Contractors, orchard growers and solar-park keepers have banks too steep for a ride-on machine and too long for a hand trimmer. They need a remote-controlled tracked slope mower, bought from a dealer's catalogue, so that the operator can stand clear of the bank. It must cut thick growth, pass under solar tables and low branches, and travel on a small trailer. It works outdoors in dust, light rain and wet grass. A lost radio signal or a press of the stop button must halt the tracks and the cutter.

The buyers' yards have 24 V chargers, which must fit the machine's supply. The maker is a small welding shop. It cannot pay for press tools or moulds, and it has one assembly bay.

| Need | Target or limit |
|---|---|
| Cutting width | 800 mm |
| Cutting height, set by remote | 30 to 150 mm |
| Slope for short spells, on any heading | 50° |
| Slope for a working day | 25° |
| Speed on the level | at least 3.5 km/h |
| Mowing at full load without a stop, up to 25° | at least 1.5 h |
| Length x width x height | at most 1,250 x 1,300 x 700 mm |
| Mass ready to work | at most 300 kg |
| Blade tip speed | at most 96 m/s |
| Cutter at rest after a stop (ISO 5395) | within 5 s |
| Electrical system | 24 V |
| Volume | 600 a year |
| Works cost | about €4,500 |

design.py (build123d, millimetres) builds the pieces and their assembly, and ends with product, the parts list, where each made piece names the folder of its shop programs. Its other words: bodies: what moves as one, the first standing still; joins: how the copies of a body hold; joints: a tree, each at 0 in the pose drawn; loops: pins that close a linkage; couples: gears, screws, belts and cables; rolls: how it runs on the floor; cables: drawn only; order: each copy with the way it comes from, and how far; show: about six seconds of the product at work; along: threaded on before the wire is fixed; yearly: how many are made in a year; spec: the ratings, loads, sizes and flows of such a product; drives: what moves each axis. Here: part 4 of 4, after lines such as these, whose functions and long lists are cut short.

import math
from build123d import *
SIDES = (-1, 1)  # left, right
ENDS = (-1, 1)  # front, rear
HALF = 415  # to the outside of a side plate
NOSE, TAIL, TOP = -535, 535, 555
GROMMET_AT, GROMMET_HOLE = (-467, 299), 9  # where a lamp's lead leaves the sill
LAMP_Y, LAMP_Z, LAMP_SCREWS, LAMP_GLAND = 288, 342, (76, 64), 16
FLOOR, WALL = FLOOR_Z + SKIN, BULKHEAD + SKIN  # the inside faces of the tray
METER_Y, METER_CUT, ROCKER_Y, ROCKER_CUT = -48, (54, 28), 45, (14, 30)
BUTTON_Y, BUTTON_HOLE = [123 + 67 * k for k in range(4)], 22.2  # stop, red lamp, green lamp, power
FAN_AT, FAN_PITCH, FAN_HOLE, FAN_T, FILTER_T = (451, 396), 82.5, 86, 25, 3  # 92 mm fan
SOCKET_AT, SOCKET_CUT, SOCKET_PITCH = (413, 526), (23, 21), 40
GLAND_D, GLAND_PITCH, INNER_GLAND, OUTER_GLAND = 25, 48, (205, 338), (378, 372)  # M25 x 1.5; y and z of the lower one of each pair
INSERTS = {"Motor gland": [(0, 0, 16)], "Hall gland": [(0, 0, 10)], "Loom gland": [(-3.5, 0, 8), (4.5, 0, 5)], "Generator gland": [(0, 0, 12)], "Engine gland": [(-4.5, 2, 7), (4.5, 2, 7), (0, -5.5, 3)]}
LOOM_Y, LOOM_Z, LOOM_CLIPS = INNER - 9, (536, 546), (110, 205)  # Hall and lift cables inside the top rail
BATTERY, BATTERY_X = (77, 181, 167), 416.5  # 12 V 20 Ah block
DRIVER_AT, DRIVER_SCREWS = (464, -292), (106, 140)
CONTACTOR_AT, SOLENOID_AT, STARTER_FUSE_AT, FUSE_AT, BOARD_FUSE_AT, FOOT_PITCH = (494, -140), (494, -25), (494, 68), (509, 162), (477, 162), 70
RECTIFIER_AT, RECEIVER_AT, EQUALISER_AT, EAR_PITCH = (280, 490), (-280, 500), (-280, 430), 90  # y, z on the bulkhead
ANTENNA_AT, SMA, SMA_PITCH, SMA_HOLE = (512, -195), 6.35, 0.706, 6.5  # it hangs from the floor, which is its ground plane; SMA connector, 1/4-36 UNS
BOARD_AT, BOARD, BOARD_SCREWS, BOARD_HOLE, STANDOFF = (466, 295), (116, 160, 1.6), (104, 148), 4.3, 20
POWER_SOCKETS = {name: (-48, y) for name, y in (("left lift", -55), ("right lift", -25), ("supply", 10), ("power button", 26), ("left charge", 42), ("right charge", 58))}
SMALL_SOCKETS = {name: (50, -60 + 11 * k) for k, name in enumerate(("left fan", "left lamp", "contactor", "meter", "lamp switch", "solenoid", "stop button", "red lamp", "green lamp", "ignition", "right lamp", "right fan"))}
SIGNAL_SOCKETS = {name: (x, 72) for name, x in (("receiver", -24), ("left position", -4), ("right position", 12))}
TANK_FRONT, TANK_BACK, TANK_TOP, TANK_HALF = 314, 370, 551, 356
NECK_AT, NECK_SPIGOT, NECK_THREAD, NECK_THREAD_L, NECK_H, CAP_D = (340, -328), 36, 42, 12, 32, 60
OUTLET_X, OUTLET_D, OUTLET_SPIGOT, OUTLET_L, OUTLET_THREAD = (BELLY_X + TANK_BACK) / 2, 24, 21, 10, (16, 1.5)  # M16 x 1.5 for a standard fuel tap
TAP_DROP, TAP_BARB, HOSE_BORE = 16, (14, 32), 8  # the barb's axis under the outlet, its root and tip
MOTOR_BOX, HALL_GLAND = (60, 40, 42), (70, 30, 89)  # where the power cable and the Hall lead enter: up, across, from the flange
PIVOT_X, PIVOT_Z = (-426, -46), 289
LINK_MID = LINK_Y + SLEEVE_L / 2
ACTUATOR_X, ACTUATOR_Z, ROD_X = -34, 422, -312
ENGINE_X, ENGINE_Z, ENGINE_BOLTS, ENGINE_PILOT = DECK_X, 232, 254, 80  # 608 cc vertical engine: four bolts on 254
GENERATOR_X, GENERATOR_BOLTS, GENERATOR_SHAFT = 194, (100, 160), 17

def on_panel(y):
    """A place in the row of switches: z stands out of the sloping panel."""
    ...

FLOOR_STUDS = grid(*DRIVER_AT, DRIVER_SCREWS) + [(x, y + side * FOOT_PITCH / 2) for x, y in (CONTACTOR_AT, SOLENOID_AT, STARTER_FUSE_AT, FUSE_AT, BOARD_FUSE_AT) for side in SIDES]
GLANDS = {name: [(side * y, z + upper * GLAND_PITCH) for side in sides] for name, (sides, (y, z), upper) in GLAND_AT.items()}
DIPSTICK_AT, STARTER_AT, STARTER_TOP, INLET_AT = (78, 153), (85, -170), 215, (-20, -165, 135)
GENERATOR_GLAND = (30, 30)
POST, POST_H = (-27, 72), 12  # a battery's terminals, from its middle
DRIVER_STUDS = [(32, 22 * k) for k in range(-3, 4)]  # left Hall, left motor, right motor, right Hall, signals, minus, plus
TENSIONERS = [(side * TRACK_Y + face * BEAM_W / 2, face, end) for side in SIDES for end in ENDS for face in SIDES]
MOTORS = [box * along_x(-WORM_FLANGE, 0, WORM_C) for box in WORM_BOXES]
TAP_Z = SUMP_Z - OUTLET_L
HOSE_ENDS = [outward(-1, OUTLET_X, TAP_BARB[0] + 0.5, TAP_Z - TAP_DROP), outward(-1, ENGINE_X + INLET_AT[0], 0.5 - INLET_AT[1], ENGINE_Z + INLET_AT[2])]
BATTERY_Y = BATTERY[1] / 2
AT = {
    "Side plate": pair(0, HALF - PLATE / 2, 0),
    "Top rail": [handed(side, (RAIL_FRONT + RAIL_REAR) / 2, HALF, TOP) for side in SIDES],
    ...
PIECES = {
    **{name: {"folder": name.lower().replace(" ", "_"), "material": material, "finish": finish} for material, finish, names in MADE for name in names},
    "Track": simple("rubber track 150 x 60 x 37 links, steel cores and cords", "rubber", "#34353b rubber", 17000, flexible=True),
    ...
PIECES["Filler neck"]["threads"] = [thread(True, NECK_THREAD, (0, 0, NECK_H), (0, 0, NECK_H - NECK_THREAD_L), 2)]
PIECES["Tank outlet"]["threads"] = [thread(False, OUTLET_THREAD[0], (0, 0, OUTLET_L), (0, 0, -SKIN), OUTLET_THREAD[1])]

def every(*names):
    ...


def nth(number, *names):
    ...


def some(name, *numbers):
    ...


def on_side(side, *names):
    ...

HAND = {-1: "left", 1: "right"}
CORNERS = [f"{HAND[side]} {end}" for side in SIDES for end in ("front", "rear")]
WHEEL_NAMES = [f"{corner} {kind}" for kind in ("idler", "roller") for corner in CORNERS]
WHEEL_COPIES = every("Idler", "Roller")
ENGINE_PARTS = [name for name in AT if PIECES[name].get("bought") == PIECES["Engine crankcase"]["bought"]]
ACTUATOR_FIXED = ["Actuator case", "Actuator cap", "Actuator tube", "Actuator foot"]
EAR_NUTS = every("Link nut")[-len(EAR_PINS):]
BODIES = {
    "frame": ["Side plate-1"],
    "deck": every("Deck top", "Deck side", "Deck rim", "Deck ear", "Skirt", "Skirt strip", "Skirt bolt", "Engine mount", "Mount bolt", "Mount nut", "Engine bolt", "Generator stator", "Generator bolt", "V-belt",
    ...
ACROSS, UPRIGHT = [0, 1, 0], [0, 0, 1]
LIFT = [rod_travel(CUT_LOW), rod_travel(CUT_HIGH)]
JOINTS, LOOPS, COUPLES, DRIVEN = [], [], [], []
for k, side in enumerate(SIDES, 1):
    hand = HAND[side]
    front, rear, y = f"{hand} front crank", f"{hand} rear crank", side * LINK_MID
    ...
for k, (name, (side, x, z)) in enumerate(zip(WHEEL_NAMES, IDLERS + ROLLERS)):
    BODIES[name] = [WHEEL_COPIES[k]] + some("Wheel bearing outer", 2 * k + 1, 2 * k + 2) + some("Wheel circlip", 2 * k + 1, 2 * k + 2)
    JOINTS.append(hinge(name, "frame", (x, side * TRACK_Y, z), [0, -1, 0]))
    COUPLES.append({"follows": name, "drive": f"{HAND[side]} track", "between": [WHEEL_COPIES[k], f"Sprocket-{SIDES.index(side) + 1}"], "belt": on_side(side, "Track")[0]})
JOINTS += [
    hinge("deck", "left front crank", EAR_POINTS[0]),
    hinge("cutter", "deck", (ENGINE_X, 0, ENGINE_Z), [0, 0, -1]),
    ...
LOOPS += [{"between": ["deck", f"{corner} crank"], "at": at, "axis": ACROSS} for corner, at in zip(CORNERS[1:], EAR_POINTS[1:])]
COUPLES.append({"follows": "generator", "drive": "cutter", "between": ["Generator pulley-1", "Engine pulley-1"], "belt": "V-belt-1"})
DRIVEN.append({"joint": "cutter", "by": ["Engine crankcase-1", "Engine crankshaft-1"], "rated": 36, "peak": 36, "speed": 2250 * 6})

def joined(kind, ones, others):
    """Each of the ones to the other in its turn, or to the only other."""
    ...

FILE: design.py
# Welds are MIG fillets, the long ones stitched against bowing; the tank's are TIG seams and leak tested; studs and nuts are projection welded.
JOINS = [
    *[join for name in ("Top rail", "Sill tube", "Sill brace", "Track beam", "Gusset", "End gusset", "Actuator bracket") for join in joined("weld", every(name), every("Side plate"))],
    *[join for name in ("Beam wall", "Gusset", "End gusset") for join in joined("weld", every(name), every("Track beam"))],
    *[[copy, plate, "weld"] for copy in every("Cross tube", "Box tray") for plate in every("Side plate")],
    *joined("weld", every("Sill tube"), ["Cross tube-1"]),
    *joined("weld", every("Sill brace"), every("Sill tube")),
    *joined("weld", every("Lift stop"), every("Sill tube")),
    *joined("weld", every("Sill brace"), ["Box tray-1"]),
    *[[lug, f"{'Track beam' if y * face > 0 else 'Beam wall'}-{1 + (y > 0)}", "weld"] for lug, (y, face, _) in zip(every("Tension lug"), TENSIONERS)],
    *joined("weld", every("Tension stud"), every("Tension bracket")),
    *joined("weld", every("Weld stud", "Cover weld nut", "Tray weld nut"), ["Box tray-1"]),
    *joined("weld", every("Generator weld nut"), ["Engine mount-1"]),
    *joined("weld", every("Hood rib"), ["Hood-1"]),  # from the inside only
    *joined("weld", every("Tank back", "Tank floor", "Tank end", "Filler neck"), ["Tank front-1"]),
    *joined("weld", every("Tank floor", "Tank end", "Tank ear"), ["Tank back-1"]),
    *joined("weld", every("Tank end", "Tank outlet"), ["Tank floor-1"]),
    *joined("weld", every("Tie bar cheek"), every("Tie bar web")),
    *joined("weld", every("Deck side", "Deck rim", "Deck ear", "Hatch weld nut"), ["Deck top-1"]),
    *joined("press", every("Crank bush", "Ear bush"), 3 * every("Crank")),
    *joined("press", every("Wheel bearing inner"), every("Axle")),
    *joined("press", every("Wheel bearing outer"), WHEEL_COPIES),
    *joined("press", every("Drive bearing inner"), every("Drive shaft")),
    *joined("press", every("Drive bearing outer"), every("Drive carrier")),
    *joined("snap", every("Wheel circlip"), WHEEL_COPIES),
    *joined("snap", every("Drive circlip"), every("Drive carrier")),
    *joined("glue", every("Headlamp lens"), every("Headlamp housing")),  # as sold
    ["Battery pad-1", "Battery strap-1", "glue"],
    *joined("glue", every("Loom clip"), every("Side plate")),
    *joined("press", every("Hose end"), ["Fuel tap-1", "Engine crankcase-1"]),
    *joined("clamp", every("Hose clip"), every("Hose end")),
    *joined("snap", every("Shaft circlip"), every("Drive shaft")),
    *joined("snap", every("Grommet"), every("Sill tube")),
    *joined("snap", every("Meter case", "Lamp switch case"), ["Rear cover-1"]),
]

X, Y, Z = (1, 0, 0), (0, 1, 0), (0, 0, 1)


def put(names, way=None, travel=0, sign=1):
    return [{"put": list(names), **({"from": [sign * c for c in way], "travel": travel} if way else {})}]


def along_axis(names, travel, sign=1):
    """Steps for copies that come in along their own z, as screws, nuts and washers do."""
    ways = {}
    for copy in names:
        name, _, number = copy.rpartition("-")
        ways.setdefault(tuple(round(c, 4) + 0.0 for c in AT[name][int(number) - 1].z_axis.direction), []).append(copy)
    return [step for way, group in ways.items() for step in put(group, way, travel, sign)]


def aside(name, steps, way, travel, sign=1):
    return [{"group": name, "steps": steps}] + put([f"@{name}"], way, travel, sign)


def key_in(copy):
    return along_axis([copy], 12)


def wheel_steps(k):
    a, b = 2 * k + 1, 2 * k + 2
    rings = ("Wheel bearing inner", "Wheel bearing outer")
    return (put([WHEEL_COPIES[k]]) + along_axis([f"Wheel circlip-{b}"], 12) + along_axis(nth(b, *rings), 50, -1) + along_axis([f"Axle-{k + 1}"], 60)
            + along_axis(nth(a, *rings), 35) + along_axis([f"Wheel circlip-{a}"], 20) + along_axis(some("Axle spacer", a, b), 20))


HULL = put(["Box tray-1"]) + along_axis(every("Weld stud", "Cover weld nut", "Tray weld nut"), 14) + put(every("Cross tube"), Z, 40, -1)
for k, side in enumerate(SIDES, 1):
    lugs = on_side(side, "Tension lug")
    outer, inner = (lugs[0::2], lugs[1::2])[::-side]
    HULL += aside(f"{HAND[side]} side", put(nth(k, "Side plate")) + put(nth(k, "Sill tube"), Y, 30, -side) + put(nth(k, "Sill brace"), Y, 30, -side) + put(on_side(side, "Lift stop"), Y, 30, -side) + put(nth(k, "Actuator bracket"), Y, 30, -side) + put(nth(k, "Top rail"), Z, 30)
                  + aside(f"{HAND[side]} beam", put(nth(k, "Track beam")) + put(nth(k, "Beam wall"), Z, 70, -1) + put(outer, Y, 30, side) + put(inner, Y, 30, -side), Y, 40, side)
                  + put(on_side(side, "Gusset", "End gusset"), Z, 30), Y, 60, side)

GLANDS_IN = put(every(*INSERTS), X, 15) + along_axis(every("Gland nut", "Grommet"), 12)

TANK = (put(["Tank front-1"]) + put(["Filler neck-1"], Z, 20) + put(["Tank floor-1"], X, 80) + put(["Tank outlet-1"], Z, 20, -1) + put(["Tank back-1"], X, 20)
        + put(["Tank end-1"], Y, 20, -1) + put(["Tank end-2"], Y, 20) + put(every("Tank ear"), X, 20) + put(["Fuel tap-1"], Z, 20, -1)
        + along_axis(["Hose end-1"], 20) + along_axis(["Hose clip-1"], 18))

RUNNING_GEAR = [step for k, name in enumerate(WHEEL_NAMES) for step in aside(name, wheel_steps(k), Z, 110, -1)]
for k, (_, _, end) in enumerate(TENSIONERS, 1):
    RUNNING_GEAR += aside(f"tensioner {k}", put(nth(k, "Tension bracket")) + put(nth(k, "Tension stud"), X, 20, -end) + put(nth(k, "Tension nut"), X, 60, -end), X, 60, end)
RUNNING_GEAR += along_axis(every("Axle bolt"), 30) + along_axis(every("Tension lock nut"), 45)

TRACK_DRIVES, LIFT_GEAR = [], []
for k, side in enumerate(SIDES, 1):
    hand = HAND[side]
    shaft = put(nth(k, "Drive shaft")) + put(nth(k, "Drive bearing inner", "Drive bearing outer"), Y, 220, -side) + put(nth(k, "Shaft circlip"), Y, 205, -side)
    carrier = (put(nth(k, "Drive carrier")) + aside(f"{hand} shaft", shaft, Y, 230, side) + put(nth(k, "Drive circlip"), Y, 70, side)
               + key_in(f"Gearbox key-{k}") + key_in(f"Sprocket key-{k}"))
    gearmotor = (put(nth(k, "Worm case", "Worm wheel", "Worm")) + put(nth(k, "Motor stator", "Motor brake", "Motor rotor"), X, 40, -1) + along_axis(on_side(side, "Motor screw"), 25)
                 + aside(f"{hand} carrier", carrier, Y, 120, side))
    TRACK_DRIVES += (aside(f"{hand} drive", gearmotor, Y, 130, -side) + along_axis(on_side(side, "Gearbox bolt"), 85) + put(nth(k, "Sprocket"), Y, 60, side)
                     + along_axis(nth(k, "Shaft washer"), 10) + along_axis(nth(k, "Shaft screw"), 30))
    linkage = put(some("Tie bar cheek", 2 * k - 1)) + put(nth(k, "Tie bar web"), Z, 20) + put(some("Tie bar cheek", 2 * k), Y, 20, side)
    for n in (2 * k - 1, 2 * k):
        crank = put([f"Crank-{n}"]) + along_axis(some("Crank bush", n, n + 4) + [f"Ear bush-{n}"], 15) + put([f"Link sleeve-{n}"], Y, 30, side)
        linkage += aside(f"{CORNERS[n - 1]} crank", crank, Z, 40, -1) + along_axis([f"Link bolt-{n}"], 50) + along_axis([f"Link nut-{n}"], 15)
    actuator = put(nth(k, *ACTUATOR_FIXED, "Actuator rod", "Actuator bush")) + put(nth(4 + k, "Link sleeve", "Pivot sleeve"), Y, 30, side)
    mains = some("Pivot sleeve", 2 * k - 1, 2 * k)
    LIFT_GEAR += (put(mains, Y, 30, -side) + aside(f"{hand} linkage", linkage, Y, 60, -side)
                  + [{"group": f"{hand} actuator", "steps": actuator},
                     {"put": [f"@{hand} actuator"], "turn": {"at": [ACTUATOR_X - 56, 0, ACTUATOR_Z], "axis": ACROSS, "angle": 9}, "path": [[-36, 0, 0], [0, -side * 90, 0], [0, 0, 180]]}]
                  + along_axis([f"Link bolt-{4 + k}"], 50) + along_axis([f"Link nut-{4 + k}"], 15) + along_axis(on_side(side, "Pivot washer"), 10)
                  + along_axis(on_side(side, "Pivot bolt"), 75) + along_axis(on_side(side, "Pivot nut"), 25))

POWER_PACK = (put(["Engine mount-1"]) + along_axis(every("Generator weld nut"), 10) + put(every(*ENGINE_PARTS), Z, 90) + along_axis(every("Engine bolt"), 30) + put(every("Generator stator", "Generator rotor"), Z, 45) + along_axis(every("Generator bolt"), 25)
              + key_in("Crankshaft key-1") + key_in("Generator key-1") + put(every("Engine pulley", "Generator pulley"), Z, 80, -1) + along_axis(every("Pulley washer"), 10) + along_axis(every("Pulley bolt"), 25)
              + [{"put": ["V-belt-1"], "in_place": "wound"}])  # an endless belt, laid over the pulleys with the generator slid forward
ROTOR = (put(["Blade carrier-1"]) + put(every("Carrier spacer", "Blade bush"), Z, 15) + put(every("Blade"), Z, 15) + put(["Blade carrier-2"], Z, 15) + along_axis(every("Blade bolt"), 40)
         + along_axis(every("Blade nut"), 20) + put(["Blade hub-1"], Z, 25) + along_axis(every("Hub bolt"), 35))
DECK = (put(["Deck top-1"]) + put(["Deck side-1"], Y, 20, -1) + put(["Deck side-2"], Y, 20) + put(every("Deck rim"), Z, 60, -1) + put(every("Deck ear", "Hatch weld nut"), Z, 20)
        + aside("power pack", POWER_PACK, Z, 40) + along_axis(every("Mount bolt"), 25) + along_axis(every("Mount nut"), 14)
        + put(["Belt hatch-1"], Z, 40, -1) + along_axis(every("Hatch bolt"), 20) + aside("rotor", ROTOR, Z, 100, -1) + along_axis(every("Centre washer"), 10) + along_axis(every("Centre bolt"), 62)
        + [step for k, end in enumerate(ENDS, 1) for name in ("Skirt", "Skirt strip") for step in put(nth(k, name), X, 30, end)] + along_axis(every("Skirt bolt"), 16))

BOX = (put(every("Motor driver", "Contactor", "Main fuse", "Starter fuse", "Board fuse", "Starter solenoid", "Standoff", "Antenna socket"), Z, 250) + along_axis(every("Unit nut")[:len(FLOOR_STUDS)], 12)
       + put(["Relay board-1"], Z, 250) + along_axis(every("Board screw"), 12)
       + put(every("Rectifier", "Receiver", "Equaliser"), X, 20) + along_axis(every("Unit nut")[len(FLOOR_STUDS):], 12)
       + [step for k, side in enumerate(SIDES, 1) for step in put(nth(k, "Fan frame", "Fan rotor"), Y, 10, -side)] + along_axis(every("Vent filter", "Charging socket"), 30)
       + along_axis(every("Fan screw", "Socket screw"), 45) + along_axis(every("Fan nut", "Socket nut"), 12)
       + put(["Battery-1"], Z, 250) + put(["Battery-2"], Z, 250) + aside("strap", put(["Battery strap-1"]) + put(["Battery pad-1"], Z, 30, -1), Z, 250) + along_axis(every("Strap bolt"), 16))
PANEL = put(["Rear cover-1"])
for parts in (("Meter case", "Meter display"), ("Lamp switch case", "Lamp switch rocker"), ("Stop button body", "Stop button cap"), ("Power button body", "Power button cap"), ("Red lamp",), ("Green lamp",)):
    PANEL += along_axis(every(*parts), 35)
PANEL += along_axis(every("Stop button nut", "Power button nut", "Lamp nut"), 30, -1)
HOOD = (put(["Hood-1"]) + put(["Hood rib-1"], Y, 20, -1) + put(["Hood rib-2"], Y, 20) + [step for k in (1, 2) for step in put(nth(k, "Headlamp housing", "Headlamp lens"), X, 20, -1)]
        + along_axis(every("Headlamp screw"), 12))

ORDER = (HULL + GLANDS_IN + RUNNING_GEAR + LIFT_GEAR + TRACK_DRIVES + aside("tank", TANK, Z, 300) + along_axis(every("Tank bolt"), 16)
         + along_axis(every("Ear sleeve"), 30, -1) + aside("deck", DECK, Z, 400, -1) + along_axis(every("Ear bolt"), 45) + along_axis(EAR_NUTS, 15)
         + along_axis(["Hose end-2"], 20) + along_axis(["Hose clip-2"], 18)
         + [{"put": on_side(side, "Loom clip"), "path": [[0, 0, -30], [0, -side * 45, 0], [0, 0, 100]]} for side in SIDES]
         + [{"put": [track], "in_place": "wound"} for track in every("Track")]  # endless: slipped over the wheels with both idlers drawn in
         + BOX + along_axis(["Antenna-1"], 12) + aside("panel", PANEL, Z, 260) + along_axis(every("Cover screw"), 14)
         + aside("hood", HOOD, Z, 300) + along_axis(every("Hood bolt"), 16) + put(["Fuel cap-1"], Z, 20))


def cable(d, finish, *runs):
    """Each run is a body and the corners that the cable is bent round as drawn. Only glands, clips and terminals hold it."""
    way_points = []
    for body, *corners in runs:
        points = [Vector(*p) for p in corners]
        ways = [(b - a).normalized() for a, b in zip(points, points[1:])]
        marks = [(points[0], ways[0])]
        for corner, before, after in zip(points[1:], ways, ways[1:]):
            reach = 3.4 * d * math.tan(math.radians(before.get_angle(after)) / 2)
            marks += [(corner - before * reach, before), (corner + after * reach, after)]
        way_points += [[body, [round(c, 1) for c in at], [round(c, 3) for c in way]] for at, way in marks + [(points[-1], ways[-1])]]
    return {"d": d, "finish": finish, "through": way_points}


def flipped(side, *points):
    return [(x, side * y, z) for x, y, z in points]


def rise(foot, z):
    """Straight up from a stud or socket."""
    return [foot, (*foot[:2], z)]


def drop(foot, z):
    return rise(foot, z)[::-1]


def socket(name):
    x, y = {**POWER_SOCKETS, **SMALL_SOCKETS, **SIGNAL_SOCKETS}[name]
    return BOARD_AT[0] + x, BOARD_AT[1] + y, FLOOR + STANDOFF + BOARD[2] + (12 if name in POWER_SOCKETS else 7)


def stud(at, dx, dy, high):
    return at[0] + dx, at[1] + dy, FLOOR + high


def behind_panel(y, deep):
    return tuple((on_panel(y) * Pos(0, 0, -deep)).position)


SHEATH, ORANGE, PLUS = "black rubber", "#ff9432 plastic", "red plastic"
MINUS_POST, LOW_POST, MID_POST, PLUS_POST = [(BATTERY_X + POST[0], side * BATTERY_Y + end * POST[1], FLOOR + BATTERY[2] + POST_H) for side in SIDES for end in ENDS]

LEFT_HALL, LEFT_OUT, RIGHT_OUT, RIGHT_HALL, DRIVER_SIGNAL, DRIVER_MINUS, DRIVER_PLUS = [stud(DRIVER_AT, x, y, 60) for x, y in DRIVER_STUDS]
FUSE_LINE, FUSE_LOAD = [stud(FUSE_AT, 0, side * 18, 34) for side in SIDES]
BOARD_LINE, BOARD_LOAD = [stud(BOARD_FUSE_AT, 0, side * 18, 34) for side in SIDES]
STARTER_LOAD, STARTER_LINE = [stud(STARTER_FUSE_AT, 0, side * 18, 34) for side in SIDES]
CONTACTOR_LOAD, CONTACTOR_LINE = [stud(CONTACTOR_AT, 0, side * 13, 82) for side in SIDES]
SOLENOID_LOAD, SOLENOID_LINE = [stud(SOLENOID_AT, 0, side * 13, 68) for side in SIDES]
RECTIFIER_FACE, RECEIVER_FACE = WALL + 28, WALL + 17
STARTER_STUDS = [(ENGINE_X + STARTER_AT[0] + 45, STARTER_AT[1], ENGINE_Z + z) for z in (150, 175)]
GENERATOR_TOP = (GENERATOR_X + GENERATOR_GLAND[0], GENERATOR_GLAND[1], ENGINE_Z + 110)
HOSE_TIPS = [tuple((at * Pos(0, 0, 18)).position) for at in HOSE_ENDS]


def through(name, hole, side, *xs):
    """Points along one hole of a gland."""
    (out, up, _), (y, z) = INSERTS[name][hole], GLANDS[name][0]
    return [(x, side * (abs(y) + out), z + side * up) for x in xs]


# Rails
#   24 V: two 12 V 20 Ah batteries in series, charged by the generator through the rectifier at 28 V, 54 A; main fuse 125 A.
#     The rectifier feeds the fuse's load side: the fuse guards that lead too, and carries only the batteries' share of the load.
#     An equaliser on all three posts puts back what the starter takes from the lower battery.
#   24 V drive: main fuse, contactor, motor driver; 16 mm2; 114 A at rated torque and full speed, 180 A for seconds.
#     80 N m a side climb 30 degrees without pause, at 2 km/h on the generator alone; 50 degrees ask 113 N m of the peak's 120.
#   24 V board: a 15 A fuse beside the main fuse, then 2.5 mm2 to the relay board, which also takes the two charging sockets (7.5 A fuse).
#   24 V lift: 10 A fuse and a master relay that drops with the contactor; 8 A.
#   24 V switched: 5 A fuse, power button; feeds fans, meter, headlamps, red lamp and the 5 V converter; 1.5 A.
#   24 V run: switched rail through the stop button; feeds the coils of the contactor, the starter solenoid and all relays.
#   12 V: the lower battery through a 125 A fuse and the solenoid to the starter; 16 mm2, 120 A while it cranks.
#   5 V: converter on the relay board, 0.2 A, for its controller, the receiver and the actuators' potentiometers.
# Loads
#   Track motors: one driver channel each, by a black 3 x 10 mm2 cable; Hall encoder, thermistor and spring brake by an orange 9 x 0.5 mm2 lead.
#   Lift actuators, with their limit switches inside: two 16 A reversing relays each, by a black cable of 2 x 1.5 mm2 and three cores for the potentiometer.
#   Receiver: its antenna hangs under the box; two pulses to the driver; lift, start and run pulses to the relay board.
#   Fans, meter, lamps, rocker, contactor coil and solenoid coil: a socket each on the relay board, by a two-core lead.
#   Stop button: opens the run rail. The contactor drops, the brakes close, the lift loses its supply and a relay earths the ignition.
#     The controller reads that rail, and after a stop keeps all off until the transmitter's run switch has been off and on again, with the sticks at rest.
#   A lost radio signal does the same through the controller.
# Every stud has a ring terminal under an insulating boot; the glands seal the cables and take their pull.
CABLES = [
    # Battery, fuses, contactor, driver, rectifier and equaliser
    cable(9, PLUS, ("frame", LOW_POST, MID_POST)),
    cable(9, PLUS, ("frame", PLUS_POST, (470, 180, PLUS_POST[2]), *drop(FUSE_LINE, 440))),
    cable(9, PLUS, ("frame", *rise(FUSE_LOAD, 422), *drop(CONTACTOR_LINE, 422))),
    cable(9, PLUS, ("frame", *rise(CONTACTOR_LOAD, 421), *drop(DRIVER_PLUS, 421))),
    cable(9, SHEATH, ("frame", MINUS_POST, (465, -200, MINUS_POST[2]), *drop(DRIVER_MINUS, 410))),
    cable(6, PLUS, ("frame", (RECTIFIER_FACE, 270, 478), (430, 270, 478), (490, 290, 370), (FUSE_LOAD[0] + 3, FUSE_LOAD[1], 338))),
    cable(6, SHEATH, ("frame", (RECTIFIER_FACE, 290, 478), (478, 290, 478), (478, 220, 432), (478, -200, 432), (489, -248, 365))),
    cable(7, PLUS, ("frame", MID_POST, (462, 60, MID_POST[2]), (470, 86, 420), *drop(STARTER_LINE, 380))),
    cable(7, PLUS, ("frame", *rise(STARTER_LOAD, 405), *drop(SOLENOID_LINE, 405))),
    *[cable(3, colour, ("frame", (WALL + 18, EQUALISER_AT[0] + 35, z), (WALL + 18, y, z), (WALL + 18, y, over), (WALL + 18, -185, over), *drop(post, over)))
      for colour, post, y, z, over in ((PLUS, PLUS_POST, -234, 455, 510), (PLUS, LOW_POST, -228, 430, 504), (SHEATH, MINUS_POST, -222, 405, 498))],
    # Relay board and receiver
    cable(9, PLUS, ("frame", (FUSE_LOAD[0] - 3, FUSE_LOAD[1], 338), (BOARD_LINE[0] + 3, BOARD_LINE[1], 338))),
    cable(4, PLUS, ("frame", *rise(BOARD_LOAD, 366), (470, 260, 366), *drop(socket("supply"), 366))),
    cable(4, SHEATH, ("frame", (491, -243, 365), (463, -226, 372), (463, 190, 372), (490, 250, 374), (420, 308, 374), (420, 308, socket("supply")[2]))),
    cable(4, SHEATH, ("frame", (RECEIVER_FACE, -260, 508), (420, -260, 508), (420, 330, 515), *drop(socket("receiver"), 440))),
    cable(4, SHEATH, ("frame", (RECEIVER_FACE, -300, 495), (440, -300, 495), *drop(DRIVER_SIGNAL, 460))),
    cable(2.5, SHEATH, ("frame", (RECEIVER_FACE, -280, 490), (430, -280, 490), *drop((*ANTENNA_AT, FLOOR + 12), 400))),
    cable(3, SHEATH, ("frame", *rise(socket("contactor"), 404), (526, 200, 404), (526, -110, 404), *drop(stud(CONTACTOR_AT, 12, 0, 76), 404))),
    cable(3, SHEATH, ("frame", *rise(socket("solenoid"), 394), (526, 200, 394), (526, 0, 394), *drop(stud(SOLENOID_AT, 12, 0, 62), 394))),
    # Panel
    *[cable(3, SHEATH, ("frame", behind_panel(y, deep), behind_panel(y, deep + 7), (470, y, z), *[(470, (y + socket(name)[1]) / 2, z)] * (name in SMALL_SOCKETS), *drop(socket(name), z)))
      for name, y, deep, z in (("meter", METER_Y, 20, 448), ("lamp switch", ROCKER_Y, 20, 452), ("stop button", BUTTON_Y[0], 26, 456), ("red lamp", BUTTON_Y[1], 26, 460),
                               ("green lamp", BUTTON_Y[2], 26, 464), ("power button", BUTTON_Y[3], 26, 418))],
    # The lines to the deck stand in free loops between gland and terminal, which open as the deck goes 98 down and 62 forward, or 72 up.
    # Generator: 400 long outside the box, of which the lowest cut takes 285
    cable(12, SHEATH, ("frame", (RECTIFIER_FACE, 280, 503), (450, 280, 503), (465, 245, 400), *through("Generator gland", 0, 1, 446, 318), (262, 160, 338), (250, 155, 445), (242, 112, 445)),
          ("deck", *drop(GENERATOR_TOP, 395))),
    # Starter and its earth: 420 long outside the box, of which the lowest cut takes 325; the ignition lead 500 and 395
    cable(7, PLUS, ("frame", *rise(SOLENOID_LOAD, 402), (464, -80, 402), (464, -140, 336), *through("Engine gland", 1, -1, 464, 325), (270, -165, 336), (258, -160, 465), (222, -162, 465)),
          ("deck", (175, -168, 420), (160, *STARTER_STUDS[0][1:]), STARTER_STUDS[0])),
    cable(7, SHEATH, ("frame", MINUS_POST, (412, -191, MINUS_POST[2]), (436, -191, 440), *through("Engine gland", 0, -1, 436, 332), (277, -153, 336), (265, -150, 477), (220, -152, 477)),
          ("deck", (162, -166, 440), (147, *STARTER_STUDS[1][1:]), STARTER_STUDS[1])),
    cable(3, SHEATH, ("frame", *rise(socket("ignition"), 385), (460, 200, 385), (460, -170, 385), *through("Engine gland", 2, -1, 450, 335), (280, -140, 344), (268, -135, 470), (220, -125, 470)),
          ("deck", (150, -70, 410), (125, -20, 372), (ENGINE_X + 110, -20, 372))),
    # Fuel hose, 8 mm bore, from the tap to the engine's pump: 605 long, of which the lowest cut takes 465
    cable(12, SHEATH, ("frame", HOSE_TIPS[0], (OUTLET_X, -224, HOSE_TIPS[0][2]), (170, -224, HOSE_TIPS[0][2]), (130, -225, 320)),
          ("deck", (70, -227, HOSE_TIPS[1][2]), (HOSE_TIPS[1][0], -227, HOSE_TIPS[1][2]), HOSE_TIPS[1])),
]
BOX_RUNS = {  # from the driver's studs to the glands: motor cable, Hall lead
    -1: ([*rise(LEFT_OUT, 456), *through("Motor gland", 0, -1, 440)], [(*LEFT_HALL[:2], OUTER_GLAND[1]), *through("Hall gland", 0, -1, 450)]),
    1: ([*rise(RIGHT_OUT, 445), (500, 150, 445), *through("Motor gland", 0, 1, 466)], [*rise(RIGHT_HALL, 420), (520, -220, 440), (520, 378, 440), *through("Hall gland", 0, 1, 450)]),
}
for side, at in zip(SIDES, MOTORS):
    hand, (motor_run, hall_run) = HAND[side], BOX_RUNS[side]
    entry, hall = [tuple((at * Pos(-up, across, -back)).position) for up, across, back in ((MOTOR_BOX[0], -side * MOTOR_BOX[1], MOTOR_BOX[2]), HALL_GLAND)]
    lift_x, lift_y, lift_z = socket(f"{hand} lift")
    CABLES += [
        cable(16, SHEATH, ("frame", *motor_run, *through("Motor gland", 0, side, 280), *flipped(side, (180, INNER_GLAND[0], entry[2]), (entry[0], INNER_GLAND[0], entry[2])), entry)),
        cable(10, ORANGE, ("frame", *hall_run, *through("Hall gland", 0, side, 322),
                           *flipped(side, (298, OUTER_GLAND[0], 470), (280, LOOM_Y, LOOM_Z[0]), (100, LOOM_Y, LOOM_Z[0]), (70, LOOM_Y - 4, 521)), *drop(hall, 492))),
        cable(8, SHEATH, ("frame", *rise(socket(f"{hand} lift"), 400), *[(468, 190, 410), (468, -300, 410)] * (side < 0), *through("Loom gland", 0, side, 470, 340),
                          *flipped(side, (318, 377, 478), (306, LOOM_Y, 514), (296, LOOM_Y, LOOM_Z[1]), (72, LOOM_Y, LOOM_Z[1]), (28, LOOM_Y - 4, 523), (-32, 345, 517))),
              (f"{hand} actuator", *flipped(side, (-105, 335, 494), (ACTUATOR_X - 122, LINK_MID, 484), (ACTUATOR_X - 122, LINK_MID, ACTUATOR_Z + 34)))),
        # The potentiometer's cores leave that cable at its plug
        cable(3, SHEATH, ("frame", *rise((lift_x + 2, lift_y, lift_z), 358), *drop(socket(f"{hand} position"), 358))),
        # The lamp's lead runs forward inside the sill tube, and over the front cross tube
        cable(5, SHEATH, ("frame", *rise(socket(f"{hand} lamp"), 380), *[(524, 200, 384), (524, -300, 384)] * (side < 0), *through("Loom gland", 1, side, 510, 345),
                          *flipped(side, (310, 387, 416), (172, 387, 400), (172, 387, 352), (172, LOOM_Y, 330), (172, LOOM_Y, PIVOT_Z + 14), (-430, 406.5, PIVOT_Z + 14), (GROMMET_AT[0], 406.5, GROMMET_AT[1]),
                                   (GROMMET_AT[0], 378, GROMMET_AT[1]), (-482, 366, 313), (-498, 325, 313), (-500, LAMP_Y, LAMP_Z), (NOSE + 10, LAMP_Y, LAMP_Z)))),
        cable(3, SHEATH, ("frame", *rise(socket(f"{hand} fan"), 466), *flipped(side, (509, 398, 470), *drop((FAN_AT[0], 398, FAN_AT[1] + 45.8), 470)))),
        cable(5, SHEATH, ("frame", *rise(socket(f"{hand} charge"), 400), (SOCKET_AT[0], 340 + 8 * side, SOCKET_AT[1]), (SOCKET_AT[0], side * (HALF - 24), SOCKET_AT[1]))),
    ]

product = {
    "name": "Remote-controlled tracked slope mower robot, 800 mm cut",
    "yearly": 600,
    "pieces": PIECES,
    "bodies": BODIES,
    "joins": JOINS,
    "joints": JOINTS,
    "loops": LOOPS,
    "couples": COUPLES,
    "drives": DRIVEN,
    "cables": CABLES,
    "rolls": {"along": [-1, 0, 0], "wheels": [["left front idler", "Idler-1"], ["right front idler", "Idler-3"]], "driven_by": "left front idler"},
    "order": ORDER,
    "show": [
        {"move": {"cutter": 720, "left lift": -25}, "seconds": 1.5},
        {"move": {"cutter": 2160, "left track": 360, "right track": 360}, "seconds": 2.5, "steady": True},
        {"move": {"cutter": 2880, "left lift": LIFT[1]}, "seconds": 2},
    ],
    # With a full tank it stands on 50 degrees across the slope or nose down; nose up it tips at 52 with the deck lowest, 47 as drawn and 45 with the deck highest.
    "spec": {"size": [1070, 1170, 600], "grams": 245000, "volts": 24, "use": "vehicle, outdoor", "rpm": 2250,
             "loads": [{"joint": "left track", "newton_metres": 120}, {"joint": "cutter", "newton_metres": 36}],
             "flows": [{"of": "petrol", "bar": 0, "in": [*NECK_AT, TANK_TOP + NECK_H - 5], "out": [OUTLET_X, 2 - TAP_BARB[1], TAP_Z - TAP_DROP], "bore": 4}]},
}
